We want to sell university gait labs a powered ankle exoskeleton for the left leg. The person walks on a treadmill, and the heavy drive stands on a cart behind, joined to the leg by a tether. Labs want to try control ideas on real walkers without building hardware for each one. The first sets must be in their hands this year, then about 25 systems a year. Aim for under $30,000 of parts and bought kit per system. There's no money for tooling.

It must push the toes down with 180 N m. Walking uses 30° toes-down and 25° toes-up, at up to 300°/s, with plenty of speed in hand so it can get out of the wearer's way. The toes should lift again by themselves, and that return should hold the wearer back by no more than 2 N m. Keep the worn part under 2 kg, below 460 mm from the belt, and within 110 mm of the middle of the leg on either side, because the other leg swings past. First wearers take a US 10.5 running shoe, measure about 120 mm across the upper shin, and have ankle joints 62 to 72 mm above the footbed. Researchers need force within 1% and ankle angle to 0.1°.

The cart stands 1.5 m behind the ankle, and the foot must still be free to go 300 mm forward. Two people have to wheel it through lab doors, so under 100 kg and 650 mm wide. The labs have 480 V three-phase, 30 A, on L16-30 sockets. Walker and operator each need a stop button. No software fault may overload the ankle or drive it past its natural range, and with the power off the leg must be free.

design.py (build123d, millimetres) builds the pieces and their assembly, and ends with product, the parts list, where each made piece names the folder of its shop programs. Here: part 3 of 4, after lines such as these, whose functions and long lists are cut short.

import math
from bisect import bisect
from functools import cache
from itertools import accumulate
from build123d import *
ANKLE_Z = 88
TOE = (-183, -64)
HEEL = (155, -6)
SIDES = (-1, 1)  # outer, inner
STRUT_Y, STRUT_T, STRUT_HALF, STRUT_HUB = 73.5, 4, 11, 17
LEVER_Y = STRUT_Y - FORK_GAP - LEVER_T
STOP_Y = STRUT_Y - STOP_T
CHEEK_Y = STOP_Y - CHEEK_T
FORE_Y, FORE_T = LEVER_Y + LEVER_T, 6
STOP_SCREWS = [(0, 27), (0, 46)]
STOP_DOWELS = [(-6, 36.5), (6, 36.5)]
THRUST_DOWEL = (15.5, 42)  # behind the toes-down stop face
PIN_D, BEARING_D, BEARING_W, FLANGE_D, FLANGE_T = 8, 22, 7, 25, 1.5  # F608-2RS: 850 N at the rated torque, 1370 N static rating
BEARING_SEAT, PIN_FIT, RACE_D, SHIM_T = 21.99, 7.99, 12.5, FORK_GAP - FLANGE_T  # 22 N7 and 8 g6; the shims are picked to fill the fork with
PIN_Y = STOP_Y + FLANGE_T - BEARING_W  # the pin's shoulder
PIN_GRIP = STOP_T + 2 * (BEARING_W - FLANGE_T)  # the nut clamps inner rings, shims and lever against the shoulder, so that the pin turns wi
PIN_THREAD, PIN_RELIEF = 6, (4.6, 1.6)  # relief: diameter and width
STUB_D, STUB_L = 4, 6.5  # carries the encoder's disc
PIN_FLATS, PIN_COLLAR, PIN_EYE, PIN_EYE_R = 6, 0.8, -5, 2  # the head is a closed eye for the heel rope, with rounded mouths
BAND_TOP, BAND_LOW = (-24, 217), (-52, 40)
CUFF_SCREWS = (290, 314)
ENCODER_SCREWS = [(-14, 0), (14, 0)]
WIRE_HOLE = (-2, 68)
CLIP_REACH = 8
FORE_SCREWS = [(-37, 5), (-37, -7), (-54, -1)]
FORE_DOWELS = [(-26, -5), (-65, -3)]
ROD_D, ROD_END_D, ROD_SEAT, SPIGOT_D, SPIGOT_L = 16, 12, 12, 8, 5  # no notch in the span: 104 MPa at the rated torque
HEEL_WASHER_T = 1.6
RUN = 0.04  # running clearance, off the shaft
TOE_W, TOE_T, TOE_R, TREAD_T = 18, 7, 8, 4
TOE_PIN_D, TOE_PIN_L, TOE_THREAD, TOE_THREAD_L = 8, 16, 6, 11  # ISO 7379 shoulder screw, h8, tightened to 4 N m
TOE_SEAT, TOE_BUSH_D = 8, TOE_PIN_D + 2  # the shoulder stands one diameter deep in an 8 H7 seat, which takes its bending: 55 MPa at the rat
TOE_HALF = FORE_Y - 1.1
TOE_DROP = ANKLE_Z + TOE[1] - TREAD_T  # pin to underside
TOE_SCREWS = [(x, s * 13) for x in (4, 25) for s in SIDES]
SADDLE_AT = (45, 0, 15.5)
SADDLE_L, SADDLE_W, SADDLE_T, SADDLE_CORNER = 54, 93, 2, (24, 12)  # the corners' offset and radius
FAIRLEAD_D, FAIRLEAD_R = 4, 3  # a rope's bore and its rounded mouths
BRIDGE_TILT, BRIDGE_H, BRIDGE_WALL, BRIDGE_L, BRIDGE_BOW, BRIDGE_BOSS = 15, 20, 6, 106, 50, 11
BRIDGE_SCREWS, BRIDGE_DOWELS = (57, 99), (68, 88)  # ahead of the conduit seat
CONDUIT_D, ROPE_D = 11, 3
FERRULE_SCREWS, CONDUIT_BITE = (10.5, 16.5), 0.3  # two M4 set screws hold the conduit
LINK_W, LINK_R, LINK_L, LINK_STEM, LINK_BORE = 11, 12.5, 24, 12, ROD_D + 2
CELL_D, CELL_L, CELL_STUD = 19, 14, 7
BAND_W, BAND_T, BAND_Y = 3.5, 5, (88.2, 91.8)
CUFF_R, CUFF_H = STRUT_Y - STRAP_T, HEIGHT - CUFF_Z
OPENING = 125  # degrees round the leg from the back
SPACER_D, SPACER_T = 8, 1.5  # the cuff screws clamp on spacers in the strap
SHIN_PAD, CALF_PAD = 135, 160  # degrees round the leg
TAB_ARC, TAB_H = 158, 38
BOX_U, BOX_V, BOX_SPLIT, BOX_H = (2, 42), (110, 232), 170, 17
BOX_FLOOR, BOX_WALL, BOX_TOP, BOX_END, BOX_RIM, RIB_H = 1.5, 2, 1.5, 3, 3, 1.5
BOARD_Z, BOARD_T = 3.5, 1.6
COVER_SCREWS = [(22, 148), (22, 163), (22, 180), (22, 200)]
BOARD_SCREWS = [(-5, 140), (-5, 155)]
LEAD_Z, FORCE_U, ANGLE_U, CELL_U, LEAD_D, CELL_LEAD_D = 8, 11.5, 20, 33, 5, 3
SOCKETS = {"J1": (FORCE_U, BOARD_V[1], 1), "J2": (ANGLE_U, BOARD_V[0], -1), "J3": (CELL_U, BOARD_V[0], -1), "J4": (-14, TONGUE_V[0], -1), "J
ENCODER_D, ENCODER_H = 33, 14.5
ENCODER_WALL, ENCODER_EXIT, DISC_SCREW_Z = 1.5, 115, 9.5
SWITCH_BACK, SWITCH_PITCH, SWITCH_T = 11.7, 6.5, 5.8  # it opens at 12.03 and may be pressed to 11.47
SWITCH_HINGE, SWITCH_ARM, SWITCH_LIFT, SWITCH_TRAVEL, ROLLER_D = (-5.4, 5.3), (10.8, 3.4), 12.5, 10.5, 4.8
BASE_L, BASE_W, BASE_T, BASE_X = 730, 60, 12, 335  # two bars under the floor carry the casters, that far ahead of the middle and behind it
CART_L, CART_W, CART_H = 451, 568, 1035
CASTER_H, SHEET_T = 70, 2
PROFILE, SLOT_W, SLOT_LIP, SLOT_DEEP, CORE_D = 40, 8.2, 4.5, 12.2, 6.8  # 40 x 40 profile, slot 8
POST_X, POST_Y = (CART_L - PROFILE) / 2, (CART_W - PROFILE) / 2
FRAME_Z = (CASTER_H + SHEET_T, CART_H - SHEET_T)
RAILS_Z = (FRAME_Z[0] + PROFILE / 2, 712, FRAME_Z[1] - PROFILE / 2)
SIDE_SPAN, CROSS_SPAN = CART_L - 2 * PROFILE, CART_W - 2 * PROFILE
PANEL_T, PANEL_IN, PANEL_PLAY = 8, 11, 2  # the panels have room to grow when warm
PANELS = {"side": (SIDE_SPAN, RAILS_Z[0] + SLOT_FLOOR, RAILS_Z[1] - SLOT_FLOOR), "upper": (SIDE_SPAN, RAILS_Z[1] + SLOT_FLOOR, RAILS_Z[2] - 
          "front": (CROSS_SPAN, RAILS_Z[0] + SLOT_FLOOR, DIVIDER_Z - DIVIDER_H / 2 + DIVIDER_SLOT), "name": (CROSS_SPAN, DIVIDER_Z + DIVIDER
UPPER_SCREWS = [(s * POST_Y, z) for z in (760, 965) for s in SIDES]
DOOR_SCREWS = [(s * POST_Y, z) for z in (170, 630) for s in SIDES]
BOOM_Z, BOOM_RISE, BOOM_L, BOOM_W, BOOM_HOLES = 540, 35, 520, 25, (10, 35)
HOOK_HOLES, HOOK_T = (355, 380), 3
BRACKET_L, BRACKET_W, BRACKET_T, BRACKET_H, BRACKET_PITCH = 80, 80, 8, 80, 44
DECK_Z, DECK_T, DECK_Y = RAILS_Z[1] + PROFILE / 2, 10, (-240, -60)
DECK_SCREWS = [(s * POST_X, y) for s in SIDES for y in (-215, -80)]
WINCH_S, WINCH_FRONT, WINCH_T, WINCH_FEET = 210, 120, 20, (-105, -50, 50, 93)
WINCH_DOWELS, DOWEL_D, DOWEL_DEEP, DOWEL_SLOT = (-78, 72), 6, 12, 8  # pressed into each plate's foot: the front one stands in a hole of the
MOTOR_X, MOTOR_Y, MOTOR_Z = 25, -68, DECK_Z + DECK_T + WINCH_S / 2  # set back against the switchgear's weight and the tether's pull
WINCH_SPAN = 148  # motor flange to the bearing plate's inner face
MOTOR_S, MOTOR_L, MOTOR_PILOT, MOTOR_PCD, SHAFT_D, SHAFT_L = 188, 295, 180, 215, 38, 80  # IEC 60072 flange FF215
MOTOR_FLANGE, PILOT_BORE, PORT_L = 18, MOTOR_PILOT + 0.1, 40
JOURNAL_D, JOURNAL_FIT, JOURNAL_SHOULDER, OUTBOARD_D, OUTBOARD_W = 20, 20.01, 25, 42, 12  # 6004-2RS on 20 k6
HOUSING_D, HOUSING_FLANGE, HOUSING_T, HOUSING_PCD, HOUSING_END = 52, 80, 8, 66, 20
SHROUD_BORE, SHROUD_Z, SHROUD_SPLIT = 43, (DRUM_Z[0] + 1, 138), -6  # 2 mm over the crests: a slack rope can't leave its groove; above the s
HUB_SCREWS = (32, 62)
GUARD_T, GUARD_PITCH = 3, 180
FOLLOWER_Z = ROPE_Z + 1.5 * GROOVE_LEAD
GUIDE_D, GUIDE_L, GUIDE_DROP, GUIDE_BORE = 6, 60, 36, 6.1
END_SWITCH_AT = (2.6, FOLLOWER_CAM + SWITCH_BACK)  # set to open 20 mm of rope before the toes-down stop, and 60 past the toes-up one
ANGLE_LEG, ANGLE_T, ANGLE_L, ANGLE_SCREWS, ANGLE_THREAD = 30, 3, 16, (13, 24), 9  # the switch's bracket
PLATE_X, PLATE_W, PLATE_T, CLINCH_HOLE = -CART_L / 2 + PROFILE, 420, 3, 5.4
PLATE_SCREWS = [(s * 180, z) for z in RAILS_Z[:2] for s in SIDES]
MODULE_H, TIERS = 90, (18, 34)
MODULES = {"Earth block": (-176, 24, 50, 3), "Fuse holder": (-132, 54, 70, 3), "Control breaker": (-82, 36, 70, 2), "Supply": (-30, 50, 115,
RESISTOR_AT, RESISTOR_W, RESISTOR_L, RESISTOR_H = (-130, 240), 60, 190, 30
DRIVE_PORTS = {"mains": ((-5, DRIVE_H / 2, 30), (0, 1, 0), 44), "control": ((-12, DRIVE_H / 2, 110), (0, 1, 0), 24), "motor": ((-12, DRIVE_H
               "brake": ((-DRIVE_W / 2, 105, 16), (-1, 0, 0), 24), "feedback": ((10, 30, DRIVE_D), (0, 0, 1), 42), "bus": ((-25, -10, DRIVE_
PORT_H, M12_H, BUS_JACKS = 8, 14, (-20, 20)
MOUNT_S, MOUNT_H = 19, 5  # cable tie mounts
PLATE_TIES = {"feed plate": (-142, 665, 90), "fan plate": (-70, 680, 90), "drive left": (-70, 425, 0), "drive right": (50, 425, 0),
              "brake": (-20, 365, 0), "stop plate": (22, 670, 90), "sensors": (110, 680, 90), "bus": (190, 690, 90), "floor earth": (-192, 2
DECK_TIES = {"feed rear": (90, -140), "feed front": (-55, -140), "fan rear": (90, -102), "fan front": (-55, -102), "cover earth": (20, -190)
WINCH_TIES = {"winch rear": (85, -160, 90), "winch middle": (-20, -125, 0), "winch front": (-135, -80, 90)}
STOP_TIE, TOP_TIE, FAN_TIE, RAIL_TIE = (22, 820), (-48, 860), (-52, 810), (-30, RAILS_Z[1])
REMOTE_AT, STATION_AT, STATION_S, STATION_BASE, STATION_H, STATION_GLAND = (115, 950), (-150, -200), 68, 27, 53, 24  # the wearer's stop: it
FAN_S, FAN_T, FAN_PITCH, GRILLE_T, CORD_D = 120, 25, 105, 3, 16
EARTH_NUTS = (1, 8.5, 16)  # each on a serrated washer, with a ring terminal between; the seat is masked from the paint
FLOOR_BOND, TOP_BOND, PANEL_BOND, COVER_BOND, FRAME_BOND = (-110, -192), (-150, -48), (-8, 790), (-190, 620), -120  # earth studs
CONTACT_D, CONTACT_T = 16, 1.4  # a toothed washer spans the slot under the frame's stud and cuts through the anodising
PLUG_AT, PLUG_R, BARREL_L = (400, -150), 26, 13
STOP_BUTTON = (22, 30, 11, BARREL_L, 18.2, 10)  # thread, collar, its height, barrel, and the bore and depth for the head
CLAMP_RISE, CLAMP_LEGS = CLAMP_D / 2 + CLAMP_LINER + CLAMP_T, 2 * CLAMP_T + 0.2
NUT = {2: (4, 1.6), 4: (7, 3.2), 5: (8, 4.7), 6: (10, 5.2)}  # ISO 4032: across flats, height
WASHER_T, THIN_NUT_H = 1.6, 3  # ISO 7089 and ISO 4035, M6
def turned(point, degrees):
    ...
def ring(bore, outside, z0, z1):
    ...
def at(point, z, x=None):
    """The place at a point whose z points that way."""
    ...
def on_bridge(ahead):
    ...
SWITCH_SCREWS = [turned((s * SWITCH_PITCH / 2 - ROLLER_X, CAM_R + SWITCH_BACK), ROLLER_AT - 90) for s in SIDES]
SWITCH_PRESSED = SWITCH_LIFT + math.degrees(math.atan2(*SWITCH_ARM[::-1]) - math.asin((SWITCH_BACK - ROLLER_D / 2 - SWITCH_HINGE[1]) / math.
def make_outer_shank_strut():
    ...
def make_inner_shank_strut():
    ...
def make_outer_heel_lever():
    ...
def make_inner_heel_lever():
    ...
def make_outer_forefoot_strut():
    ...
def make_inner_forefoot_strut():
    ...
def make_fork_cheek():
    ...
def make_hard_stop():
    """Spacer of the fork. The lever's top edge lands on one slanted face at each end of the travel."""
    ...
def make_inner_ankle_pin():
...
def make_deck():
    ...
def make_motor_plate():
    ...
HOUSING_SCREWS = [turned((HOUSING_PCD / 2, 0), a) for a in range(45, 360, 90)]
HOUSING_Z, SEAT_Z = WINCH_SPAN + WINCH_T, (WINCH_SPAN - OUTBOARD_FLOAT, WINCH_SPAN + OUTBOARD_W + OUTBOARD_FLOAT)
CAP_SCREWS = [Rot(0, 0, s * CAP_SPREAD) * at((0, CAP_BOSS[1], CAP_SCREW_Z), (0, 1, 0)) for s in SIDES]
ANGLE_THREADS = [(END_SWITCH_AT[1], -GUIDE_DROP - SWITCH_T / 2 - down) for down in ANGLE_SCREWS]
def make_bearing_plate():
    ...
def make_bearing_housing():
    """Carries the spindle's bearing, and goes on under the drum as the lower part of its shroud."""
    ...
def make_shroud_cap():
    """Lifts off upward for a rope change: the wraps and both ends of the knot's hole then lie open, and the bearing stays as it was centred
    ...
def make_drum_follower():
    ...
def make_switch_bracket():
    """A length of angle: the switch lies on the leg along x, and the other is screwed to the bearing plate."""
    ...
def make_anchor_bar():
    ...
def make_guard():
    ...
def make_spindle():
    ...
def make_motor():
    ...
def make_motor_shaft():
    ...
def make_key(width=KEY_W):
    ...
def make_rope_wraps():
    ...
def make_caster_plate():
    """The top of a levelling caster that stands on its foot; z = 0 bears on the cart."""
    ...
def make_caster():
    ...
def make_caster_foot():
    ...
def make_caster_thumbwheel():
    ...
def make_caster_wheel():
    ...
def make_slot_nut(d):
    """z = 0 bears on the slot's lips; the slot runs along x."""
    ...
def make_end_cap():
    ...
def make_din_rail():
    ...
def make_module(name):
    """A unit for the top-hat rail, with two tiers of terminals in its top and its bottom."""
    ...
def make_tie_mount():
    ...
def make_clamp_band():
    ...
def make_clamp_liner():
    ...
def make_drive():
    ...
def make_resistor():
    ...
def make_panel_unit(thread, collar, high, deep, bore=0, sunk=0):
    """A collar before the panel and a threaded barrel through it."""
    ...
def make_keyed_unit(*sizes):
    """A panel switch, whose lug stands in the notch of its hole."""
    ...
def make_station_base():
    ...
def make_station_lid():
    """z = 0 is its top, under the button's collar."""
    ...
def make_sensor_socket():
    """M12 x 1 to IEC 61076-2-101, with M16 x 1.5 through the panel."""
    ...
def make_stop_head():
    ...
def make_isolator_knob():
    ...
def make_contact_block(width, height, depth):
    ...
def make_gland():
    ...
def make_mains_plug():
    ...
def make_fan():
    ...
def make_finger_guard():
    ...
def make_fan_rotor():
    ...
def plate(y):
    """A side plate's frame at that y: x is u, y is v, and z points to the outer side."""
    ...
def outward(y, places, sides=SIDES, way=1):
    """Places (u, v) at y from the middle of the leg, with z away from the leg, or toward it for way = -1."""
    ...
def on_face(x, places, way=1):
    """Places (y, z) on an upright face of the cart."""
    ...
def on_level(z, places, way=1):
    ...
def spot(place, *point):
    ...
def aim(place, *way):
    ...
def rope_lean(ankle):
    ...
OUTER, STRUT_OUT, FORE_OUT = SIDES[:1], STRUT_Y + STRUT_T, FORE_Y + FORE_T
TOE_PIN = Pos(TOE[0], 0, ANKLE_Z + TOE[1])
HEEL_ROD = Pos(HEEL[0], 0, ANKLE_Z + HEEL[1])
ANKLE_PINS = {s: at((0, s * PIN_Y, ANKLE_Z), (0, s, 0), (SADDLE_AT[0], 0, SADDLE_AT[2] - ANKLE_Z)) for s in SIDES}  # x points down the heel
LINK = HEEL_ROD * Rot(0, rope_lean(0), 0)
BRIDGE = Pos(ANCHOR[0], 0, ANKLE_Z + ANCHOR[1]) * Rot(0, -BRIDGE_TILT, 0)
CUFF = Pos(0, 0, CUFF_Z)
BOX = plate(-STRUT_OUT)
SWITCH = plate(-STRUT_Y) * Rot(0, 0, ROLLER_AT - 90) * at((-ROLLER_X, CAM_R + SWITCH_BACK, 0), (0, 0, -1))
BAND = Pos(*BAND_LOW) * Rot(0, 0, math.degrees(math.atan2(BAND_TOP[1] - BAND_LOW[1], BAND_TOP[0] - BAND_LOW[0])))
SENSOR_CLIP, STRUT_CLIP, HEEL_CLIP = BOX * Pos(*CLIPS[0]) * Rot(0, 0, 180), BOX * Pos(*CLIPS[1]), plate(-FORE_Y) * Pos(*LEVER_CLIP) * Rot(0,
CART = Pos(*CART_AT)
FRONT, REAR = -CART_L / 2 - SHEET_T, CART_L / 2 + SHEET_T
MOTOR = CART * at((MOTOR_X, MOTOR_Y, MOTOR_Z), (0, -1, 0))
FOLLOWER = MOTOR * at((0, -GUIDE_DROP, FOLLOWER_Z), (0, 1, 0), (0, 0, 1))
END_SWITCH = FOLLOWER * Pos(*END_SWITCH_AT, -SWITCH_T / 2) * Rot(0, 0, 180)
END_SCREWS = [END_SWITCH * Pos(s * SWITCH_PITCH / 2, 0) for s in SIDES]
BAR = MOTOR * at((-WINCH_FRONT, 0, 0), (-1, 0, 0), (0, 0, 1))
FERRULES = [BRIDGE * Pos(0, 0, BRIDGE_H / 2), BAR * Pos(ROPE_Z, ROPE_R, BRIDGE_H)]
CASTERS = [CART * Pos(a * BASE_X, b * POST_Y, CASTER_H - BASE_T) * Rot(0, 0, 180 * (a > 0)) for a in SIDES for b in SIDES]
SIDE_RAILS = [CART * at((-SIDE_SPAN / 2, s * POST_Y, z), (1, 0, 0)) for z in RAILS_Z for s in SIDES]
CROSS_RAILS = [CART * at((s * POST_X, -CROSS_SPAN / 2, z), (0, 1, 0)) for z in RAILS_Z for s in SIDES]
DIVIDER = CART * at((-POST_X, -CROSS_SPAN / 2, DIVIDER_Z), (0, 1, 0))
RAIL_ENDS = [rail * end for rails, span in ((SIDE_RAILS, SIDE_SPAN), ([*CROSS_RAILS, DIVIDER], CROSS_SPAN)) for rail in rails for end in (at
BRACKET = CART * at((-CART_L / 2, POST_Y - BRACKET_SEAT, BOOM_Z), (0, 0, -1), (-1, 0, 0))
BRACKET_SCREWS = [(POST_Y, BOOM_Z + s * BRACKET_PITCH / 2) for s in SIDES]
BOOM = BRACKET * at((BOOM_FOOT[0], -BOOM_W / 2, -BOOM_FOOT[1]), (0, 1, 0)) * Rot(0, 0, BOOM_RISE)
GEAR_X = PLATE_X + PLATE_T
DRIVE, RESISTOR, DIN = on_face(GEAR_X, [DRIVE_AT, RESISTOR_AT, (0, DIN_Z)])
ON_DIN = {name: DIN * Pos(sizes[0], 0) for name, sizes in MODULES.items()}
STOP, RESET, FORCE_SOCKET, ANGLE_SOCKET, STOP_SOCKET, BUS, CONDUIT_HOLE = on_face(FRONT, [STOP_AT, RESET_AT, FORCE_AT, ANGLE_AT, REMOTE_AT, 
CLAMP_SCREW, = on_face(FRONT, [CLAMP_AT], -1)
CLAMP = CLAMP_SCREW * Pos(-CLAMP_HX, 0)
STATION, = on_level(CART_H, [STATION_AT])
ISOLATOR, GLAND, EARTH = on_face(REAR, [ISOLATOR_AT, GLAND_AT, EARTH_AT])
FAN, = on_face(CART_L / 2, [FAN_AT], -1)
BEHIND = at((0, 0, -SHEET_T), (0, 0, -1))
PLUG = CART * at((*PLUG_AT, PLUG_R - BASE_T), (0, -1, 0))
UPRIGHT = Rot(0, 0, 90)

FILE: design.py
MOUNTS = {**{name: on_face(GEAR_X, [(y, z)])[0] * Rot(0, 0, turn) for name, (y, z, turn) in PLATE_TIES.items()}, **dict(zip(DECK_TIES, on_level(DECK_Z, DECK_TIES.values(), -1))),
          "stop panel": on_face(-CART_L / 2, [STOP_TIE])[0] * UPRIGHT, "fan panel": on_face(CART_L / 2, [FAN_TIE], -1)[0] * UPRIGHT,
          "feed rail": on_face(CART_L / 2 - PROFILE, [RAIL_TIE], -1)[0], "top earth": on_face(-CART_L / 2, [TOP_TIE])[0] * UPRIGHT,
          **{name: on_level(DECK_Z + DECK_T, [(x, y)])[0] * Rot(0, 0, turn) for name, (x, y, turn) in WINCH_TIES.items()}}
SHEET_STUDS = on_level(CASTER_H, [FLOOR_BOND], -1) + on_level(CART_H, [TOP_BOND]) + on_face(FRONT, [PANEL_BOND], -1) + on_face(REAR, [COVER_BOND])
FRAME_STUD = CART * at((FRAME_BOND, PROFILE / 2 - POST_Y, RAILS_Z[1]), (0, 1, 0))
BONDS = [*(p * BEHIND for p in SHEET_STUDS), FRAME_STUD * Pos(0, 0, CONTACT_T)]
EARTH_STACKS = [EARTH * BEHIND * Pos(0, 0, z) for z in EARTH_NUTS] + [p * Pos(0, 0, z) for p in BONDS for z in EARTH_NUTS[:2]]

if __name__ == "__main__":
    cheek, stop, post, band, shell, ferrule, sleeve, cuff_plate = make_fork_cheek(), make_hard_stop(), make_band_post(), make_band(), make_shin_shell(), make_ferrule(), make_rod_sleeve(), make_cuff_plate()
    outer_ring, inner_ring, shim, lead_clip, lead_grommet = make_ankle_outer_ring(), ring(PIN_D, RACE_D, FLANGE_T - BEARING_W, FLANGE_T), ring(PIN_D + 0.1, 12, 0, SHIM_T), make_clip(CELL_LEAD_D), make_grommet(LEAD_D, BOX_END)
    upright, side_rail, cross_rail, side_panel, upper_panel = make_post(), make_side_rail(), make_cross_rail(), make_side_panel(), make_upper_panel()
    caster, caster_foot, thumbwheel, caster_wheel, nut_m5, nut_m8 = make_caster(), make_caster_foot(), make_caster_thumbwheel(), make_caster_wheel(), make_slot_nut(5), make_slot_nut(8)
    socket, ring_nut, tie_mount, caster_plate = make_sensor_socket(), ring(22, 29, 0, 6), make_tie_mount(), make_caster_plate()
    limit_switch, switch_lever, switch_washer = make_limit_switch(), make_switch_lever(), ring(2.2, 5, 0, 0.3)
    assembly = Compound(children=[
        make_shoe_upper(),  # Shoe upper-1
        make_shoe_midsole(),  # Shoe midsole-1
        make_shoe_outsole(),  # Shoe outsole-1
        Pos(TOE[0], 0, 0) * make_toe_tread(),  # Toe tread-1
        TOE_PIN * make_toe_plate(),  # Toe plate-1
        Pos(TOE[0], 0, TREAD_T + TOE_T) * make_insole_plate(),  # Insole plate-1
        *[TOE_PIN * at((x, y, -TOE_DROP), (0, 0, -1)) * make_sunk_screw(14) for x, y in TOE_SCREWS],  # Toe screw
        Pos(*SADDLE_AT) * make_heel_saddle(),  # Heel saddle-1
        *[p * make_shoulder_screw() for p in outward(TOE_HALF - TOE_SEAT, [TOE])],  # Toe pin

        *[p * make_bush(TOE_PIN_D, 7.5, 15, RUN) for p in outward(FORE_Y, [TOE], way=-1)],  # Toe bush
        plate(-FORE_Y) * make_outer_forefoot_strut(),  # Outer forefoot strut-1
        plate(FORE_Y) * make_inner_forefoot_strut(),  # Inner forefoot strut-1
        plate(-LEVER_Y) * make_outer_heel_lever(),  # Outer heel lever-1
        plate(LEVER_Y) * make_inner_heel_lever(),  # Inner heel lever-1
        *[p * make_button_screw(4, 12) for p in outward(FORE_OUT, FORE_SCREWS)],  # Forefoot screw
        *[p * make_dowel(4, 12) for p in outward(LEVER_Y, FORE_DOWELS)],  # Forefoot dowel
        HEEL_ROD * Rot(90, 0, 0) * make_heel_rod(),  # Heel rod-1
        *[p * ring(4.3, 12, 0, HEEL_WASHER_T) for p in outward(FORE_Y, [HEEL])],  # Heel washer
        *[p * make_button_screw(4, 12) for p in outward(FORE_Y + HEEL_WASHER_T, [HEEL])],  # Heel screw
        *[p * sleeve for p in outward(0, [HEEL])],  # Rod sleeve
        LINK * at((0, LINK_W / 2 + 0.5, 0), (0, -1, 0)) * make_load_link(),  # Load link-1
        LINK * at((0, 0.5 - LINK_W / 2, 0), (0, -1, 0)) * make_bush(ROD_D, LINK_W + 1, 24),  # Link bush-1
        LINK * Pos(0, 0.5, LINK_L) * make_load_cell(),  # Load cell-1
        LINK * Pos(0, 0.5, LINK_L + CELL_L) * make_rope_eye(),  # Rope eye-1
        ANKLE_PINS[-1] * make_ankle_pin(),  # Ankle pin-1
        ANKLE_PINS[1] * make_inner_ankle_pin(),  # Inner ankle pin-1
        *[p * outer_ring for p in outward(STRUT_Y, [(0, 0)], way=-1) + outward(STOP_Y, [(0, 0)])],  # Ankle bearing outer ring
        *[p * inner_ring for p in outward(STRUT_Y, [(0, 0)], way=-1) + outward(STOP_Y, [(0, 0)])],  # Ankle bearing inner ring
        *[p * shim for y in (LEVER_Y - SHIM_T, FORE_Y) for p in outward(y, [(0, 0)])],  # Shim
        *[p * ring(6.4, 12, 0, WASHER_T) for p in outward(PIN_Y + PIN_GRIP, [(0, 0)])],  # Pin washer
        *[p * make_nut(PIN_THREAD, 10, THIN_NUT_H) for p in outward(PIN_Y + PIN_GRIP + WASHER_T, [(0, 0)])],  # Pin nut
        plate(-STRUT_Y) * make_outer_shank_strut(),  # Outer shank strut-1
        plate(STRUT_Y) * make_inner_shank_strut(),  # Inner shank strut-1
        *[at((0, s * CHEEK_Y, ANKLE_Z), (0, s, 0), (-s, 0, 0)) * cheek for s in SIDES],  # Fork cheek
        *[plate(y) * stop for y in (-STOP_Y, STRUT_Y)],  # Hard stop
        *[p * make_button_screw(4, 18) for p in outward(STRUT_OUT, STOP_SCREWS)],  # Stop screw
        *[p * make_dowel(3, 18) for p in outward(STRUT_OUT, STOP_DOWELS, way=-1)],  # Stop dowel
        *[p * make_dowel(4, 12) for p in outward(STRUT_OUT, [THRUST_DOWEL], way=-1)],  # Thrust dowel
        BRIDGE * make_conduit_bridge(),  # Conduit bridge-1
        *[p * make_button_screw(5, 10) for p in outward(STRUT_OUT, [*map(on_bridge, BRIDGE_SCREWS)])],  # Bridge screw
        *[p * make_dowel(4, 10) for p in outward(STRUT_Y - BRIDGE_WALL, [*map(on_bridge, BRIDGE_DOWELS)])],  # Bridge dowel
        *[p * ferrule for p in FERRULES],  # Ferrule
        *[p * at((0, CONDUIT_D / 2 - CONDUIT_BITE + 4, z), (0, 1, 0)) * make_set_screw(4, 4) for p in FERRULES for z in FERRULE_SCREWS],  # Conduit screw
        *[p * post for p in outward(STRUT_OUT, [BAND_TOP]) + outward(FORE_OUT, [BAND_LOW])],  # Band post
        *[p * make_button_screw(4, 10) for p in outward(STRUT_Y, [BAND_TOP], way=-1)],  # Post screw
        *[p * make_button_screw(4, 12) for p in outward(FORE_Y, [BAND_LOW], way=-1)],  # Horn screw
        *[plate(y) * BAND * band for y in (-BAND_Y[0], BAND_Y[0] + BAND_W)],  # Blue band
        *[plate(y) * BAND * band for y in (-BAND_Y[1], BAND_Y[1] + BAND_W)],  # Green band
        *[CUFF * Rot(0, 0, OPENING + s * 90) * shell for s in SIDES],  # Shin shell
        CUFF * Rot(0, 0, OPENING) * make_shell_tab(),  # Shell tab-1
        CUFF * make_cuff_strap(),  # Cuff strap-1
        CUFF * Pos(0, 0, (CUFF_H - TAB_H) / 2) * Rot(0, 0, 180) * make_strap_tab(),  # Strap tab-1
        CUFF * Rot(0, 0, OPENING + SHIN_PAD / 2) * make_shin_pad(),  # Shin pad-1
        CUFF * make_calf_pad(),  # Calf pad-1
        *[p * cuff_plate for p in outward(STRUT_Y - SPACER_T, [(0, CUFF_PLATE_V)], way=-1)],  # Cuff plate
        *[p * ring(4.3, SPACER_D, -SPACER_T, 0) for p in outward(STRUT_Y, [(0, v) for v in CUFF_SCREWS])],  # Cuff spacer
        *[p * make_button_screw(4, 10) for p in outward(STRUT_OUT, [(0, v) for v in CUFF_SCREWS])],  # Cuff screw
        BOX * make_encoder(),  # Encoder-1
        BOX * make_encoder_disc(),  # Encoder disc-1
        BOX * at((STUB_D / 2 + 3, 0, DISC_SCREW_Z), (1, 0, 0)) * make_set_screw(3, 3),  # Disc set screw-1
        BOX * make_encoder_cover(),  # Encoder cover-1
        *[BOX * Pos(u, v, ENCODER_H + ENCODER_WALL + 0.3) * make_cap_screw(2.5, 20) for u, v in ENCODER_SCREWS],  # Encoder screw
        SWITCH * limit_switch,  # Limit switch-1
        SWITCH * switch_lever,  # Switch lever-1
        *[BOX * Pos(u, v) * switch_washer for u, v in SWITCH_SCREWS],  # Switch washer
        *[BOX * Pos(u, v, 0.3) * make_cap_screw(2, 12) for u, v in SWITCH_SCREWS],  # Switch screw
        *[p * make_nut(2) for p in outward(STRUT_Y - SWITCH_T, SWITCH_SCREWS, OUTER, -1)],  # Switch nut
        BOX * make_box_base(),  # Box base-1
        BOX * Pos(0, 0, BOARD_Z) * make_sensor_board(),  # Sensor board-1
        BOX * make_box_cover(),  # Box cover-1
        BOX * make_amplifier_cover(),  # Amplifier cover-1
        *[BOX * Pos(u, v, BOARD_Z + BOARD_T) * make_button_screw(3, 8) for u, v in BOARD_SCREWS],  # Board screw
        *[BOX * Pos(u, v, BOX_H) * make_button_screw(3, 20) for u, v in COVER_SCREWS],  # Cover screw
        *[BOX * at((u, v, LEAD_Z), (0, way, 0)) * lead_grommet for u, v, way, _ in GROMMETS[:2]],  # Lead grommet
        BOX * at((CELL_U, BOX_V[0], LEAD_Z), (0, -1, 0)) * make_grommet(CELL_LEAD_D, BOX_END),  # Cell grommet-1
        BOX * Pos(*WIRE_HOLE) * make_grommet(CELL_LEAD_D, STRUT_T),  # Strut grommet-1
        *[p * lead_clip for p in (STRUT_CLIP, HEEL_CLIP, SENSOR_CLIP)],  # Lead clip
        *[p * Pos(0, 0, 2) * make_button_screw(3, 6) for p in (SENSOR_CLIP, STRUT_CLIP, HEEL_CLIP)],  # Clip screw
        *[CART * Pos(0, s * POST_Y, CASTER_H - BASE_T) * make_base_bar() for s in SIDES],  # Base bar
        *[p * make_cap_screw(8, 25) for p in on_level(CASTER_H - BASE_T, CORNERS, -1)],  # Base screw
        *[p * caster_plate for p in CASTERS],  # Caster plate
        *[p * caster for p in CASTERS],  # Caster
        *[p * caster_foot for p in CASTERS],  # Caster foot
        *[p * thumbwheel for p in CASTERS],  # Caster thumbwheel
        *[p * caster_wheel for p in CASTERS],  # Caster wheel
        CART * Pos(0, 0, CASTER_H) * make_floor_sheet(),  # Floor sheet-1
        CART * Pos(0, 0, FRAME_Z[1]) * make_top_sheet(),  # Top sheet-1
        *[p * upright for p in on_level(FRAME_Z[0], CORNERS)],  # Post
        *[p * side_rail for p in SIDE_RAILS],  # Side rail
        *[p * cross_rail for p in CROSS_RAILS],  # Cross rail
        DIVIDER * make_divider(),  # Divider-1
        *[p * make_button_screw(8, 20) for p in RAIL_ENDS],  # Rail screw
        *[p * make_button_screw(8, 16) for p in on_level(CART_H, CORNERS)],  # Top screw
        *[CART * at((0, s * (POST_Y + PANEL_T / 2), PANELS["side"][1]), (0, -s, 0), (s, 0, 0)) * side_panel for s in SIDES],  # Side panel
        *[CART * at((0, s * (POST_Y + PANEL_T / 2), PANELS["upper"][1]), (0, -s, 0), (s, 0, 0)) * upper_panel for s in SIDES],  # Upper panel
        CART * at((-POST_X - PANEL_T / 2, 0, PANELS["front"][1]), (1, 0, 0)) * make_front_panel(),  # Front panel-1
        CART * at((-POST_X - PANEL_T / 2, 0, PANELS["name"][1]), (1, 0, 0)) * make_name_panel(),  # Name panel-1
        CART * at((FRONT, 0, 0), (1, 0, 0)) * make_control_panel(),  # Control panel-1
        CART * at((CART_L / 2, 0, 0), (1, 0, 0)) * make_mains_panel(),  # Mains panel-1
        CART * at((CART_L / 2, 0, 0), (1, 0, 0)) * make_rear_cover(),  # Rear cover-1
        CART * at((PLATE_X, 0, 0), (1, 0, 0)) * make_mounting_plate(),  # Mounting plate-1
        *[p * make_button_screw(5, 12) for p in on_face(FRONT, UPPER_SCREWS, -1) + on_face(REAR, UPPER_SCREWS + DOOR_SCREWS) + on_face(GEAR_X, PLATE_SCREWS)],  # Panel screw
        *[p * Pos(0, 0, -SHEET_T - SLOT_LIP) * UPRIGHT * nut_m5 for p in on_face(FRONT, UPPER_SCREWS, -1) + on_face(REAR, UPPER_SCREWS + DOOR_SCREWS)],  # Panel slot nut
        *[p * nut_m5 for p in on_face(PLATE_X - SLOT_LIP, PLATE_SCREWS) + [FRAME_STUD * Pos(0, 0, -SLOT_LIP)]],  # Panel slot nut
        BRACKET * make_boom_bracket(),  # Boom bracket-1
        *[p * make_button_screw(8, 18) for p in on_face(-CART_L / 2 - BRACKET_T, BRACKET_SCREWS, -1)],  # Bracket screw
        *[p * UPRIGHT * nut_m8 for p in on_face(SLOT_LIP - CART_L / 2, BRACKET_SCREWS, -1)],  # Frame slot nut
        BOOM * make_boom(),  # Boom-1
        BOOM * at((BOOM_L, 0, 0), (1, 0, 0)) * make_end_cap(),  # End cap-1
        BOOM * Pos(0, 0, -BOOM_W / 2 - HOOK_T) * make_tether_hook(),  # Tether hook-1
        *[BOOM * at((x, 0, -BOOM_W / 2), (0, 0, -1)) * make_button_screw(6, 40) for x in BOOM_HOLES],  # Boom bolt
        *[BOOM * at((x, 0, -BOOM_W / 2 - HOOK_T), (0, 0, -1)) * make_button_screw(6, 35) for x in HOOK_HOLES],  # Hook bolt
        *[BOOM * Pos(x, 0, BOOM_W / 2 + z) * make_nut(6) for holes, z in ((BOOM_HOLES, BRACKET_T), (HOOK_HOLES, 0)) for x in holes],  # Boom nut
        CART * Pos(0, 0, DECK_Z) * make_deck(),  # Deck-1
        *[p * make_cap_screw(8, 20) for p in on_level(DECK_Z + DECK_T, DECK_SCREWS)],  # Deck screw
        *[p * UPRIGHT * nut_m8 for p in on_level(DECK_Z - SLOT_LIP, DECK_SCREWS)],  # Frame slot nut
        *[p * make_cap_screw(8, 25) for p in on_level(DECK_Z, FOOT_SCREWS, -1)],  # Foot screw
        *[p * make_dowel(DOWEL_D, 20) for p in on_level(DECK_Z, FOOT_DOWELS)],  # Deck dowel
        MOTOR * make_motor_plate(),  # Motor plate-1
        MOTOR * Pos(0, 0, WINCH_SPAN) * make_bearing_plate(),  # Bearing plate-1
        BAR * make_anchor_bar(),  # Anchor bar-1
        *[BAR * Pos(*p, BRIDGE_H) * make_cap_screw(8, 35) for p in BAR_SCREWS],  # Bar screw
        MOTOR * make_motor(),  # Servo motor-1
        MOTOR * make_motor_shaft(),  # Motor shaft-1
        *[MOTOR * Rot(0, 0, a) * at((MOTOR_PCD / 2, 0, -MOTOR_FLANGE), (0, 0, -1)) * make_cap_screw(12, 35) for a in range(45, 360, 90)],  # Motor screw
        MOTOR * make_key(),  # Key-1
        MOTOR * make_spindle(),  # Spindle-1
        *[MOTOR * at((0, SHAFT_D / 2 + 10, z), (0, 1, 0)) * make_set_screw(8, 10) for z in HUB_SCREWS],  # Hub set screw
        MOTOR * make_rope_wraps(),  # Rope wraps-1
        MOTOR * Pos(0, 0, WINCH_SPAN) * ring(JOURNAL_D, 27, 0, OUTBOARD_W),  # Spindle bearing inner ring-1
        MOTOR * Pos(0, 0, WINCH_SPAN) * ring(27.4, OUTBOARD_D, 0, OUTBOARD_W),  # Spindle bearing outer ring-1
        MOTOR * make_bearing_housing(),  # Bearing housing-1
        *[MOTOR * Pos(x, y, HOUSING_Z + HOUSING_T) * ring(6.4, 12, 0, WASHER_T) for x, y in HOUSING_SCREWS],  # Housing washer
        *[MOTOR * Pos(x, y, HOUSING_Z + HOUSING_T + WASHER_T) * make_cap_screw(6, 25) for x, y in HOUSING_SCREWS],  # Housing screw
        MOTOR * make_shroud_cap(),  # Shroud cap-1
        *[MOTOR * p * make_button_screw(3, 10) for p in CAP_SCREWS],  # Shroud screw
        MOTOR * Pos(0, -GUIDE_DROP, SHROUD_Z[0]) * make_dowel(GUIDE_D, GUIDE_L),  # Guide rod-1
        FOLLOWER * make_drum_follower(),  # Drum follower-1
        FOLLOWER * at((WINCH_SPAN - FOLLOWER_Z, END_SWITCH_AT[1], -SWITCH_T / 2), (0, -1, 0), (-1, 0, 0)) * make_switch_bracket(),  # Switch bracket-1
        *[MOTOR * at((x, y, WINCH_SPAN - ANGLE_T), (0, 0, -1)) * make_button_screw(4, 10) for x, y in ANGLE_THREADS],  # Switch bracket screw
        END_SWITCH * limit_switch,  # Limit switch-2
        END_SWITCH * Pos(*SWITCH_HINGE) * Rot(0, 0, -SWITCH_PRESSED) * Pos(*SWITCH_HINGE).inverse() * switch_lever,  # Switch lever-2
        *[p * at((0, 0, -ANGLE_T), (0, 0, -1)) * switch_washer for p in END_SCREWS],  # Switch washer
        *[p * Pos(0, 0, SWITCH_T) * make_cap_screw(2, 12) for p in END_SCREWS],  # Switch screw
        *[p * at((0, 0, -ANGLE_T - 0.3), (0, 0, -1)) * make_nut(2) for p in END_SCREWS],  # Switch nut
        CART * Pos(MOTOR_X, 0, MOTOR_Z + WINCH_S / 2) * make_guard(),  # Guard-1
        *[p * make_button_screw(5, 12) for p in on_level(MOTOR_Z + WINCH_S / 2 + GUARD_T, [(MOTOR_X + s * GUARD_PITCH / 2, y) for s in SIDES for y in WINCH_PLATES_Y])],  # Guard screw
        CONDUIT_HOLE * make_grommet(CONDUIT_D + 1, SHEET_T),  # Conduit grommet-1
        CLAMP * make_clamp_band(),  # Tether clamp-1
        CLAMP * make_clamp_liner(),  # Clamp liner-1
        CLAMP_SCREW * Pos(0, 0, CLAMP_LEGS) * ring(5.3, 10, 0, 1),  # Clamp washer-1
        CLAMP_SCREW * Pos(0, 0, CLAMP_LEGS + 1) * make_button_screw(5, 12),  # Clamp screw-1
        CLAMP_SCREW * BEHIND * make_nut(5),  # Clamp nut-1
        DIN * make_din_rail(),  # Top-hat rail-1
        ON_DIN["Earth block"] * make_module("Earth block"),  # Earth block-1
        ON_DIN["Fuse holder"] * make_module("Fuse holder"),  # Fuse holder-1
        ON_DIN["Control breaker"] * make_module("Control breaker"),  # Control breaker-1
        ON_DIN["Supply"] * make_module("Supply"),  # Supply-1
        ON_DIN["Safety relay"] * make_module("Safety relay"),  # Safety relay-1
        ON_DIN["Interface"] * make_module("Interface"),  # Interface-1
        DRIVE * make_drive(),  # Servo drive-1
        RESISTOR * make_resistor(),  # Braking resistor-1
        *[p * make_button_screw(4, 8) for p in on_face(GEAR_X + 1, GEAR_SCREWS[:2]) + on_face(GEAR_X + 3, GEAR_SCREWS[2:])],  # Gear screw
        *[p * make_clinch_nut() for p in on_face(PLATE_X, GEAR_SCREWS, -1)],  # Clinch nut
        STOP * make_keyed_unit(*STOP_BUTTON),  # Stop button-1
        STOP * make_stop_head(),  # Stop head-1
        STOP * make_contact_block(30, 38, 34),  # Stop contacts-1
        RESET * make_panel_unit(22, 30, 9, 40, 20, 1),  # Reset button-1
        BUS * make_panel_unit(22, 30, 6, 40, 17, 5),  # Bus socket-1
        ISOLATOR * make_keyed_unit(22, 60, 6, BARREL_L, 10.1, 12),  # Isolator-1
        ISOLATOR * make_isolator_knob(),  # Isolator knob-1
        ISOLATOR * make_contact_block(54, 60, 45),  # Isolator contacts-1
        *[p * BEHIND * ring_nut for p in (STOP, RESET, BUS, ISOLATOR)],  # Ring nut
        FORCE_SOCKET * socket,  # Force socket-1
        ANGLE_SOCKET * socket,  # Angle socket-1
        STOP_SOCKET * socket,  # Stop socket-1
        *[p * BEHIND * make_nut(16, 19, 3) for p in (FORCE_SOCKET, ANGLE_SOCKET, STOP_SOCKET)],  # Socket nut
        STATION * make_station_base(),  # Wearer stop base-1
        STATION * Pos(0, 0, STATION_H) * make_station_lid(),  # Wearer stop lid-1
        STATION * Pos(0, 0, STATION_H) * make_stop_head(),  # Wearer stop head-1
        GLAND * make_gland(),  # Gland-1
        GLAND * BEHIND * make_nut(25, 32, 6),  # Gland nut-1
        EARTH * make_button_screw(5, 25),  # Earth stud-1
        *[p * make_button_screw(5, 16) for p in SHEET_STUDS],  # Sheet earth stud
        FRAME_STUD * Pos(0, 0, 19) * make_set_screw(5, 30),  # Frame earth stud-1
        FRAME_STUD * ring(5.1, CONTACT_D, 0, CONTACT_T),  # Contact washer-1
        *[p * make_nut(5) for p in EARTH_STACKS],  # Earth nut
        *[p * ring(5.3, 10, -1, 0) for p in EARTH_STACKS],  # Earth washer
        FAN * make_fan(),  # Fan-1
        FAN * make_fan_rotor(),  # Fan rotor-1
        FAN * Pos(0, 0, FAN_T) * make_finger_guard(),  # Finger guard-1
        *[p * make_button_screw(4, 35) for p in on_face(REAR, FAN_SCREWS)],  # Fan screw
        *[p * make_nut(4) for p in on_face(CART_L / 2 - FAN_T - GRILLE_T, FAN_SCREWS, -1)],  # Fan nut
        *[p * tie_mount for p in MOUNTS.values()],  # Tie mount
        PLUG * make_mains_plug(),  # Mains plug-1
    ])

    def some(name, *numbers):
        return [f"{name}-{k}" for k in numbers]

    def every(name, count=1):
        return some(name, *range(1, count + 1))

    def firsts(*names):
        return [f"{name}-1" for name in names]

    def made(material, finish, *names, **more):
        return {name: {"folder": name.lower().replace(" ", "_"), "material": material, "finish": finish, **more} for name in names}

    def unit(title, material, finish, grams, *threads, **more):
        return {"bought": title, "material": material, "finish": finish, "grams": grams, **({"threads": list(threads)} if threads else {}), **more}

    def thread(male, d, pitch, z0, z1, x=0, y=0):
        return {"male": male, "d": d, "pitch": pitch, "from": [x, y, z0], "to": [x, y, z1]}

    def put(copies, way=None, travel=40):
        return {"put": [copies] if isinstance(copies, str) else copies, **({"from": list(way), "travel": travel} if way else {})}

    def group(name, *steps):
        return {"group": name, "steps": list(steps)}

    def both(name, each=1, travel=30):
        """Steps that put copies from the outer side, and then from the inner."""
        return [put(some(name, *range(1 + k * each, 1 + (k + 1) * each)), (0, s, 0), travel) for k, s in enumerate(SIDES)]

    TOP, BELOW, AHEAD, BACK, NEAR, FAR = (0, 0, 1), (0, 0, -1), (-1, 0, 0), (1, 0, 0), (0, -1, 0), (0, 1, 0)
    HANDS = [(1, -1, "Outer"), (2, 1, "Inner")]

    def fork(k, s, hand):
        out, into, pair = (0, s, 0), (0, -s, 0), (2 * k - 1, 2 * k)
        bearing = lambda n: [f"Ankle bearing outer ring-{n}", f"Ankle bearing inner ring-{n}"]
        switch = [put([*every("Switch washer", 2), "Strut grommet-1"], out), put(every("Switch screw", 2), out), put(firsts("Limit switch", "Switch lever"), into), put(every("Switch nut", 2), into)] if s < 0 else []
        return [group(f"cheek {k}", put(f"Fork cheek-{k}"), put(bearing(k + 2), out)),
                group(f"fork {k}", put(f"{hand} shank strut-1"), put(bearing(k), into), put([*some("Stop dowel", *pair), f"Thrust dowel-{k}"], into), put(f"Hard stop-{k}", into), put(f"@cheek {k}", into),
                      put(some("Stop screw", *pair), out), put(f"Band post-{k}", out), put(f"Post screw-{k}", into), *switch),
                group(f"forefoot {k}", put(f"{hand} forefoot strut-1"), put(f"Toe bush-{k}", into), put(f"Band post-{k + 2}", out), put(f"Horn screw-{k}", into))]

    RAILS = every("Side rail", 6) + every("Cross rail", 6) + ["Divider-1"]
    RAIL_NUTS = {"Cross rail-1": some("Panel slot nut", 13, 14), "Cross rail-3": some("Panel slot nut", 15, 16) + some("Frame slot nut", 3, 4), "Cross rail-4": some("Frame slot nut", 5, 6),
                 "Side rail-3": ["Panel slot nut-17"]}

    def rails(*copies):
        """Each rail takes its nuts and end screws, and slides down the posts' slots."""
        steps = []
        for copy in copies:
            k = 2 * RAILS.index(copy)
            nuts = [put(RAIL_NUTS[copy], aim(RAIL_ENDS[k], *TOP), CROSS_SPAN)] if copy in RAIL_NUTS else []
            steps += [group(copy.lower(), put(copy), *nuts, *[put(f"Rail screw-{k + n + 1}", aim(RAIL_ENDS[k + n], *TOP)) for n in (0, 1)]), put("@" + copy.lower(), TOP, 1000)]
        return steps

    def level(n):
        return rails(*some("Side rail", 2 * n + 1, 2 * n + 2), *some("Cross rail", 2 * n + 1, 2 * n + 2))

    FLOOR, LID, PANEL, COVER, FRAME = range(5)
    STUDS = [*every("Sheet earth stud", 4), "Frame earth stud-1"]

    def earth_stud(k):
        inward = aim(BONDS[k], *TOP)
        stud = [put(STUDS[k], inward, 25), put("Contact washer-1", inward, 25)] if k == FRAME else [put(STUDS[k], aim(BONDS[k], *BELOW), 25)]
        return [*stud, *[put(f"Earth {name}-{2 * k + n}", inward, 20) for n in (4, 5) for name in ("washer", "nut")]]

    def stride(ankle, seconds):
        return {"move": {"ankle": ankle, "load link": round(rope_lean(ankle) - rope_lean(0))}, "seconds": seconds}

    def rope(body, place, point, way):
        return [body, spot(place, *point), aim(place, *way)]

    def heel_rope(s):
        """From the saddle up one side and through the eye in the pin's head; its ways all lead from the outer side to the inner."""
        saddle, pin, r = Pos(*SADDLE_AT), ANKLE_PINS[s] * Pos(0, 0, PIN_EYE), (PIN_FLATS + ROPE_D) / 2 + 0.2
        eye = [((24, 0, 0), (-s, 0, 0)), ((4, r, 0), (-s, 0, 0)), ((0, 0, 0), (0, -s, 0)), ((4, -r, 0), (s, 0, 0)), ((24, 0, 0), (s, 0, 0))]
        return [rope("ground", saddle, (0, s * (SADDLE_W / 2 - FAIRLEAD_R), 0), FAR), ["ground", spot(saddle, -3, s * (SADDLE_W / 2 + 2), 5), aim(pin, -s, 0, 0)], *[rope("foot frame", pin, *p) for p in eye]]

    def end(copy, by, place, point, out, row=BACK, **more):
        return {"on": f"{copy}-1", "by": by, "at": spot(place, *point), "out": aim(place, *out), "row": aim(place, *row), **more}

    def on_board(ref):
        return {"board": "Sensor board-1", "ref": ref}

    def clamps(name, side, tier, first, count):
        """Neighbouring terminals in the top (1) or the bottom (-1) of a unit on the rail."""
        _, width, _, ways = MODULES[name]
        return end(name, "ferrule", ON_DIN[name], (((first + count / 2) / ways - 0.5) * width, side * MODULE_H / 2, TIERS[tier]), (0, side, 0), pitch=round(width / ways, 2))

    def on_drive(port, by, **more):
        return end("Servo drive", by, DRIVE * at(*DRIVE_PORTS[port][:2]), (0, 0, PORT_H), TOP, **more)

    def grip(copy, place, point, along):
        return {"by": copy, "at": spot(place, *point), "along": aim(place, *along)}

    def clip(copy, place):
        return grip(copy, place, (CLIP_REACH, 0, CELL_LEAD_D / 2 + 1), FAR)

    def mount(name):
        return f"Tie mount-{list(MOUNTS).index(name) + 1}"

    def ties(d, *names):
        return {name: {"tie": mount(name), "at": spot(MOUNTS[name], 0, 0, MOUNT_H + d / 2), "along": aim(MOUNTS[name], *BACK)} for name in names}

    def cart(*point):
        return spot(CART, *point)

    def wires(a, b, nets, size, amps, first=(1, 1)):
        return [[net, f"{a}.{first[0] + k}", f"{b}.{first[1] + k}", f"{size} {colour}", 0 if net == "PE" else amps] for k, (net, colour) in enumerate(nets.items())]

    def cable(kind, d, a, b, nets, amps):
        return {"kind": kind, "d": d, "from": a, "to": b, "cores": [[net, str(k), str(k), colour, 0 if net == "PE" else amps] for k, (net, colour) in enumerate(nets, 1)]}

    def link(name, a, b, via, nets, size, amps, holds=None):
        return {"name": name, "after": CART_WIRED, "ends": {"a": a, "b": b}, "holds": holds or {}, "runs": [["a", *via, "b"]], "wires": wires("a", "b", nets, size, amps)}

    def on_stud(k, out):
        return {"on": STUDS[k], "by": "ring M5", "at": spot(BONDS[k], 0, 0, EARTH_NUTS[0] + NUT[5][1]), "out": out, "row": aim(BONDS[k], *TOP)}

    def patch_lead(name, kind, d, a, b, via, holds=None):
        return {"name": name, "after": CART_WIRED, "ends": {"a": a, "b": b}, "holds": holds or {}, "runs": [["a", *via, "b"]], "cables": [{"kind": kind, "d": d, "from": "a", "to": "b", "amps": 0.2}]}

    CART_WIRED, FRAME_WIRED = "Mains plug-1", "Clip screw-3"
    POWER, CONTROL, SIGNAL, FINE = "AWG10 600 V", "AWG20", "AWG24", "AWG28"
    PE, DC = {"PE": "green-yellow"}, {"+24V": "blue", "0V": "white"}
    phases = lambda mark, count=3: dict(zip([f"{mark}L{k}" for k in range(1, count + 1)], ("brown", "black", "grey")))
    FORCE_NETS = [("+9V", "brown"), ("GND", "white"), ("FORCE", "blue"), ("GND", "black")]
    ANGLE_NETS = [("A+", "white"), ("A-", "brown"), ("B+", "green"), ("B-", "yellow"), ("Z+", "grey"), ("Z-", "pink"), ("LIMIT_IN", "blue"), ("LIMIT_OUT", "red")]
    STOP_NETS = [("STOP1", "brown"), ("S12", "white"), ("STOP2", "blue"), ("S22", "black")]
    CELL_NETS = [("+5V", "red"), ("SIG+", "green"), ("SIG-", "white"), ("GND", "black")]
    SAG = [[195, -60, 117], [310, -60, 58], [480, -20, 42], [700, 80, 75], [955, 300, 118], [1177, 495, 300], [1330, 595, 550], [1435, 670, 810]]
    BOW = BRIDGE * Pos(BRIDGE_WALL / 2 - BRIDGE_BOW, BRIDGE_BOW - STRUT_Y)

    def stripped(ref):
        """A jacket ends behind its grommet; the housing goes on after threading."""
        u, _, way = SOCKETS[ref]
        return {ref: {**on_board(ref), "fitted_in_place": True}, f"{ref} strip": {"by": "strip", "at": spot(BOX, u, BOX_V[way > 0] - 7 * way, LEAD_Z), "along": [0, 0, -way], "body": "shank"}}

    def grommet(ref, copy):
        u, _, way = SOCKETS[ref]
        return {f"{ref} grommet": grip(copy, BOX, (u, BOX_V[way > 0] - way, LEAD_Z), FAR)}

    def out_of_box(ref):
        return [ref, 16, f"{ref} strip", 6, f"{ref} grommet"]

    def tails(ref, nets, amps):
        return [[net, f"{ref}.{k}", f"{ref} strip.{k}", f"{FINE} {colour}", amps] for k, (net, colour) in enumerate(nets, 1)]

    def on_bow(degrees, point, along, **how):
        return {**how, "at": spot(BOW * Rot(0, 0, degrees), *point), "along": aim(BOW * Rot(0, 0, degrees), *along)}

    HARNESSES = [
        {"name": "Load cell lead", "after": FRAME_WIRED,
         "ends": {**stripped("J3"), "cell": end("Load cell", "lead", LINK, (0, -CELL_D / 2 - 2.5, LINK_L + CELL_L / 2), NEAR)},
         "holds": {**grommet("J3", "Cell grommet-1"), "lever": clip("Lead clip-2", HEEL_CLIP), "strut": clip("Lead clip-1", STRUT_CLIP)},
         "runs": [[*out_of_box("J3"), 56, "strut", 106, [27, -82, 126], [22, -86, 104], [25, -83, 86], "lever", 160, [76, -75, 70], [104, -70, 64], [126, -54, 72], [140, -38, 98], "cell"]],
         "cables": [cable("4x0.08 red robot cable", CELL_LEAD_D, "J3 strip", "cell", CELL_NETS, 0.02)], "wires": tails("J3", CELL_NETS, 0.02)},
        {"name": "Ankle sensors", "after": FRAME_WIRED,
         "ends": {"encoder": end("Encoder", "lead", BOX * Rot(0, 0, ENCODER_EXIT), (ENCODER_D / 2, 0, 4), BACK, FAR, pitch=1), "switch": end("Limit switch", "solder", SWITCH, (0, -5, SWITCH_T / 2), NEAR, pitch=10),
                  "angle": on_board("J4"), "limit": {**on_board("J5"), "fitted_in_place": True}},
         "holds": {"strut": clip("Lead clip-3", SENSOR_CLIP)},
         "runs": [{"via": ["encoder", 90, spot(BOX, -10, 40, 3), spot(BOX, -9, 70, 3), "strut"], "cover": "twisted"}, ["strut", 24, "angle"], ["strut", 22, "limit"],
                  ["switch", 95, spot(BOX, 30, 76, -8), spot(BOX, 8, 70, -10), spot(BOX, *WIRE_HOLE, -STRUT_T - 2), spot(BOX, *WIRE_HOLE, 2), spot(BOX, -4, 78, 6), "strut"]],
         "wires": wires("encoder", "angle", {"+5V": "orange", "A": "blue", "B": "yellow", "Z": "violet", "GND": "black"}, FINE, 0.08) + wires("switch", "limit", {"LIMIT_IN": "black", "LIMIT_OUT": "black"}, FINE, 0.02)},
        {"name": "Signal tether", "after": FRAME_WIRED,
         "ends": {**stripped("J1"), **stripped("J2"), "force": end("Force socket", "M12 4", FORCE_SOCKET, (0, 0, M12_H), TOP), "angle": end("Angle socket", "M12 8", ANGLE_SOCKET, (0, 0, M12_H), TOP)},
         "holds": {**grommet("J1", "Lead grommet-1"), **grommet("J2", "Lead grommet-2"), "fork": {"at": [121, -72, 213], "along": [0.45, -0.1, -0.9], "body": "shank"},
                   "clamp": grip("Clamp liner-1", CLAMP, (0, 0, CLAMP_RISE), FAR),
                   "bridge side": on_bow(-42, (BRIDGE_BOW + LEAD_D / 2, 0, 0), TOP, by="tape", on="Conduit bridge-1"),
                   "bridge edge": on_bow(-62, (BRIDGE_BOW - BRIDGE_WALL / 2, 0, -(BRIDGE_H + LEAD_D) / 2), BACK, tie="Conduit bridge-1")},
         "runs": [[*out_of_box("J1"), 145, [24, -84, 350], [60, -72, 343], "bridge side", 76, "fork"],
                  [*out_of_box("J2"), 228, [26, -93, 164], [55, -97, 143], [86, -90, 172], [76, -68, 210], [58, -42, 238], "bridge edge", 90, [100, -88, 250], "fork"],
                  {"via": ["fork", 2062, *SAG, "clamp"], "cover": "white braid"},
                  ["clamp", 405, cart(-255, 205, 1045), spot(FORCE_SOCKET, -25, 110, 105), "force"], ["clamp", 390, cart(-265, 220, 1045), spot(ANGLE_SOCKET, -15, 110, 105), "angle"]],
         "cables": [cable("4x0.08 screened white robot cable", LEAD_D, "J1 strip", "force", FORCE_NETS, 0.25), cable("8x0.08 screened white robot cable, twisted pairs", LEAD_D, "J2 strip", "angle", ANGLE_NETS, 0.03)],
         "wires": tails("J1", FORCE_NETS, 0.25) + tails("J2", ANGLE_NETS, 0.03)},
        {"name": "Mains cord", "after": CART_WIRED,
         "ends": {"plug": end("Mains plug", "mould", PLUG, (0, 0, 0), BELOW), "strip": {"by": "strip", "at": spot(GLAND, 0, 0, -28), "along": AHEAD},
                  "switch": end("Isolator contacts", "ferrule", ISOLATOR, (0, 30, -40), FAR, pitch=15), "earth": end("Earth stud", "ring M5", EARTH * BEHIND, (0, 0, EARTH_NUTS[0] + NUT[5][1]), NEAR, TOP)},
         "holds": {"gland": grip("Gland-1", GLAND, (0, 0, 10), TOP)},
         "runs": [["plug", 980, cart(390, -20, 45), cart(350, 40, 200), cart(340, 50, 680), "gland", 38, "strip"], ["strip", 300, cart(150, 45, 830), cart(150, 30, 950), cart(175, 0, 980), "switch"], ["strip", 240, cart(160, 70, 830), cart(195, 98, 880), "earth"]],
         "cables": [cable("4xAWG10 600 V rubber cord", CORD_D, "plug", "strip", {**phases(""), **PE}.items(), 20)],
         "wires": wires("strip", "switch", phases(""), POWER, 20) + wires("strip", "earth", PE, POWER, 0, (4, 1))},
        {"name": "Feed", "after": CART_WIRED,
         "ends": {"switch": end("Isolator contacts", "ferrule", ISOLATOR, (0, -30, -40), NEAR, pitch=15), "stud": end("Earth stud", "ring M5", EARTH * BEHIND, (0, 0, EARTH_NUTS[1] + NUT[5][1]), BACK, TOP),
                  "fuses": clamps("Fuse holder", 1, 0, 0, 3), "earth": clamps("Earth block", 1, 0, 1, 1)},
         "holds": ties(11, "feed rail", "feed rear", "feed front", "feed plate"),
         "runs": [{"via": ["switch", 190, cart(172, 5, 790), cart(168, 12, 735), "feed rail", 146, "feed rear", 148, "feed front", 155, "feed plate"], "cover": "ties"}, ["feed plate", 80, "fuses"],
                  ["stud", 250, cart(205, 145, 765), cart(190, 100, 745), cart(168, 30, 715), "feed rail"], ["feed plate", 90, "earth"]],
         "wires": wires("switch", "fuses", phases("1"), POWER, 20) + wires("stud", "earth", PE, POWER, 0)},
        {"name": "Drive supply", "after": CART_WIRED,
         "ends": {"fuses": clamps("Fuse holder", -1, 0, 0, 3), "earth": clamps("Earth block", -1, 0, 1, 1), "drive": on_drive("mains", "ferrule", pitch=10)},
         "holds": ties(11, "drive left", "drive right"),
         "runs": [["fuses", 105, "drive left"], ["earth", 145, "drive left"], {"via": ["drive left", 122, "drive right", 120, cart(-160, 100, 435), "drive"], "cover": "ties"}],
         "wires": wires("fuses", "drive", phases("2"), POWER, 20) + wires("earth", "drive", PE, POWER, 0, (1, 4))},
        link("Control tap", clamps("Fuse holder", 1, 1, 1, 2), clamps("Control breaker", 1, 1, 0, 2), [130, cart(-140, -102, 640)], phases("1", 2), POWER, 0.5),
        link("Supply mains", clamps("Control breaker", -1, 0, 0, 2), clamps("Supply", -1, 0, 2, 2), [90, cart(-165, -58, 458)], phases("3", 2), "AWG16 600 V", 0.5),
        link("Supply earth", clamps("Earth block", -1, 1, 1, 1), clamps("Supply", -1, 1, 5, 1), [210, cart(-140, -150, 455), cart(-140, -50, 455)], PE, "AWG16 600 V", 0),
        link("Frame earth", clamps("Earth block", 1, 0, 0, 1), on_stud(FRAME, BELOW), [140], PE, POWER, 0),
        link("Floor earth", clamps("Earth block", -1, 0, 0, 1), on_stud(FLOOR, AHEAD), [210, "floor earth", 250], PE, POWER, 0, ties(5, "floor earth")),
        link("Cover earth", clamps("Earth block", 1, 1, 0, 1), on_stud(COVER, BELOW), [245, "cover earth", 340, cart(130, -190, 640), cart(185, -190, 560)], PE, POWER, 0, ties(5, "cover earth")),
        {"name": "Panel earths", "after": CART_WIRED,
         "ends": {"block": clamps("Earth block", 1, 1, 1, 2), "panel": on_stud(PANEL, BELOW), "top": on_stud(LID, BACK)},
         "holds": {**ties(9, "panel earth"), **ties(5, "top earth")},
         "runs": [["block", 280, cart(-120, -150, 660), cart(-120, -70, 660), cart(-160, -32, 650), "panel earth", 115, "panel"], ["panel earth", 185, "top earth", 280, cart(-170, -48, 965), cart(-100, -48, 990), "top"]],
         "wires": wires("block", "panel", PE, POWER, 0) + wires("block", "top", PE, POWER, 0, (2, 1))},
        link("Relay supply", clamps("Supply", 1, 1, 4, 2), clamps("Safety relay", 1, 1, 0, 2), [70, cart(-148, -6, 615)], DC, CONTROL, 2),
        link("Interface supply", clamps("Safety relay", -1, 0, 4, 4), clamps("Interface", -1, 0, 2, 4), [85, cart(-165, 62, 462)], {**DC, "READY_IN": "violet", "READY_OUT": "violet"}, CONTROL, 0.4),
        link("Safe torque off", clamps("Safety relay", -1, 1, 0, 5), on_drive("control", "pluggable 3.81 5"), [195, cart(-125, 40, 440), cart(-90, 105, 430)], {**DC, "QUICK_STOP": "violet", "STO1": "orange", "STO2": "orange"}, CONTROL, 1.5),
        link("Braking resistor", end("Braking resistor", "lead", RESISTOR, (18, RESISTOR_L / 2, 14), FAR, pitch=6), on_drive("brake", "ferrule", pitch=10), [115, "brake", 100], {"RB+": "white", "RB-": "white"},
             "AWG14 600 V silicone", 4, ties(6, "brake")),
        {"name": "Fan lead", "after": CART_WIRED,  # in 600 V insulating sleeve where it crosses and follows the 480 V feed
         "ends": {"fan": end("Fan", "lead", FAN, (0.2 - FAN_S / 2, 0, FAN_T / 2), AHEAD, FAR), "supply": clamps("Supply", 1, 0, 0, 2)},
         "holds": ties(4.5, "fan panel", "fan rear", "fan front", "fan plate"),
         "runs": [["fan", 75, "fan panel"], {"via": ["fan panel", 200, cart(180, -50, 745), cart(150, -70, 722), "fan rear", 148, "fan front", 155, "fan plate"], "cover": "sleeve"}, ["fan plate", 100, "supply"]],
         "wires": wires("fan", "supply", {"+24V": "red", "0V": "black"}, "AWG22", 0.2)},
        {"name": "Stop circuit", "after": CART_WIRED,
         "ends": {"stop": end("Stop contacts", "ferrule", STOP, (0, -19, -32), NEAR, pitch=7), "reset": end("Reset button", "lead", RESET, (0, 0, -40), BELOW),
                  "socket": end("Stop socket", "lead", STOP_SOCKET, (0, 0, -15), BELOW, pitch=2), "relay": clamps("Safety relay", 1, 0, 0, 6)},
         "holds": ties(5, "stop panel", "stop plate"),
         "runs": [["stop", 90, "stop panel"], ["reset", 140, cart(-170, 50, 890), "stop panel"], ["socket", 195, cart(-185, 100, 900), cart(-200, 45, 865), "stop panel"],
                  {"via": ["stop panel", 165, cart(-190, 22, 750), "stop plate"], "cover": "spiral"}, ["stop plate", 85, "relay"]],
         "wires": [wire for k, pin in ((1, 1), (2, 3)) for a, b, net, pins in (("relay", "stop", f"S{k}1", (pin, pin)), ("stop", "socket", f"STOP{k}", (pin + 1, pin)), ("socket", "relay", f"S{k}2", (pin + 1, pin + 1)))
                   for wire in wires(a, b, {net: "red"}, "AWG22", 0.05, pins)] + wires("reset", "relay", dict.fromkeys(("S33", "S34"), "blue"), CONTROL, 0.05, (1, 5))},
        {"name": "Winch end switch", "after": CART_WIRED,
         "ends": {"switch": {**end("Limit switch", "solder", END_SWITCH, (-2.5, -5, SWITCH_T / 2), NEAR, pitch=5), "on": "Limit switch-2"}, "relay": clamps("Safety relay", 1, 1, 4, 2)},
         "holds": ties(4.5, *WINCH_TIES),
         "runs": [["switch", 95, "winch rear"], {"via": ["winch rear", 130, "winch middle", 145, "winch front", 230, cart(-138, 0, 715), "relay"], "cover": "sleeve"}],
         "wires": wires("switch", "relay", dict.fromkeys(("END_IN", "END_OUT"), "red"), "AWG22", 0.02)},
        {"name": "Wearer stop lead",  # it lies coiled on the cart; in use it reaches the treadmill's handrail, to which the box is strapped
         "ends": {"plug": end("Stop socket", "M12 4", STOP_SOCKET, (0, 0, M12_H), TOP, keyed="B-coded"), "box": end("Wearer stop base", "lead", STATION, (STATION_S / 2 + STATION_GLAND, 0, STATION_BASE / 2), BACK, FAR)},
         "runs": [["box", 3370, *[cart(*turned((190 - k, 0), 30 * k - 90), CART_H + LEAD_D / 2) for k in range(31)], cart(-110, 150, CART_H + 12), cart(-230, 130, CART_H + 10), spot(STOP_SOCKET, -5, 45, 100), "plug"]],
         "cables": [cable("4x0.34 yellow cable", LEAD_D, "plug", "box", STOP_NETS, 0.05)]},
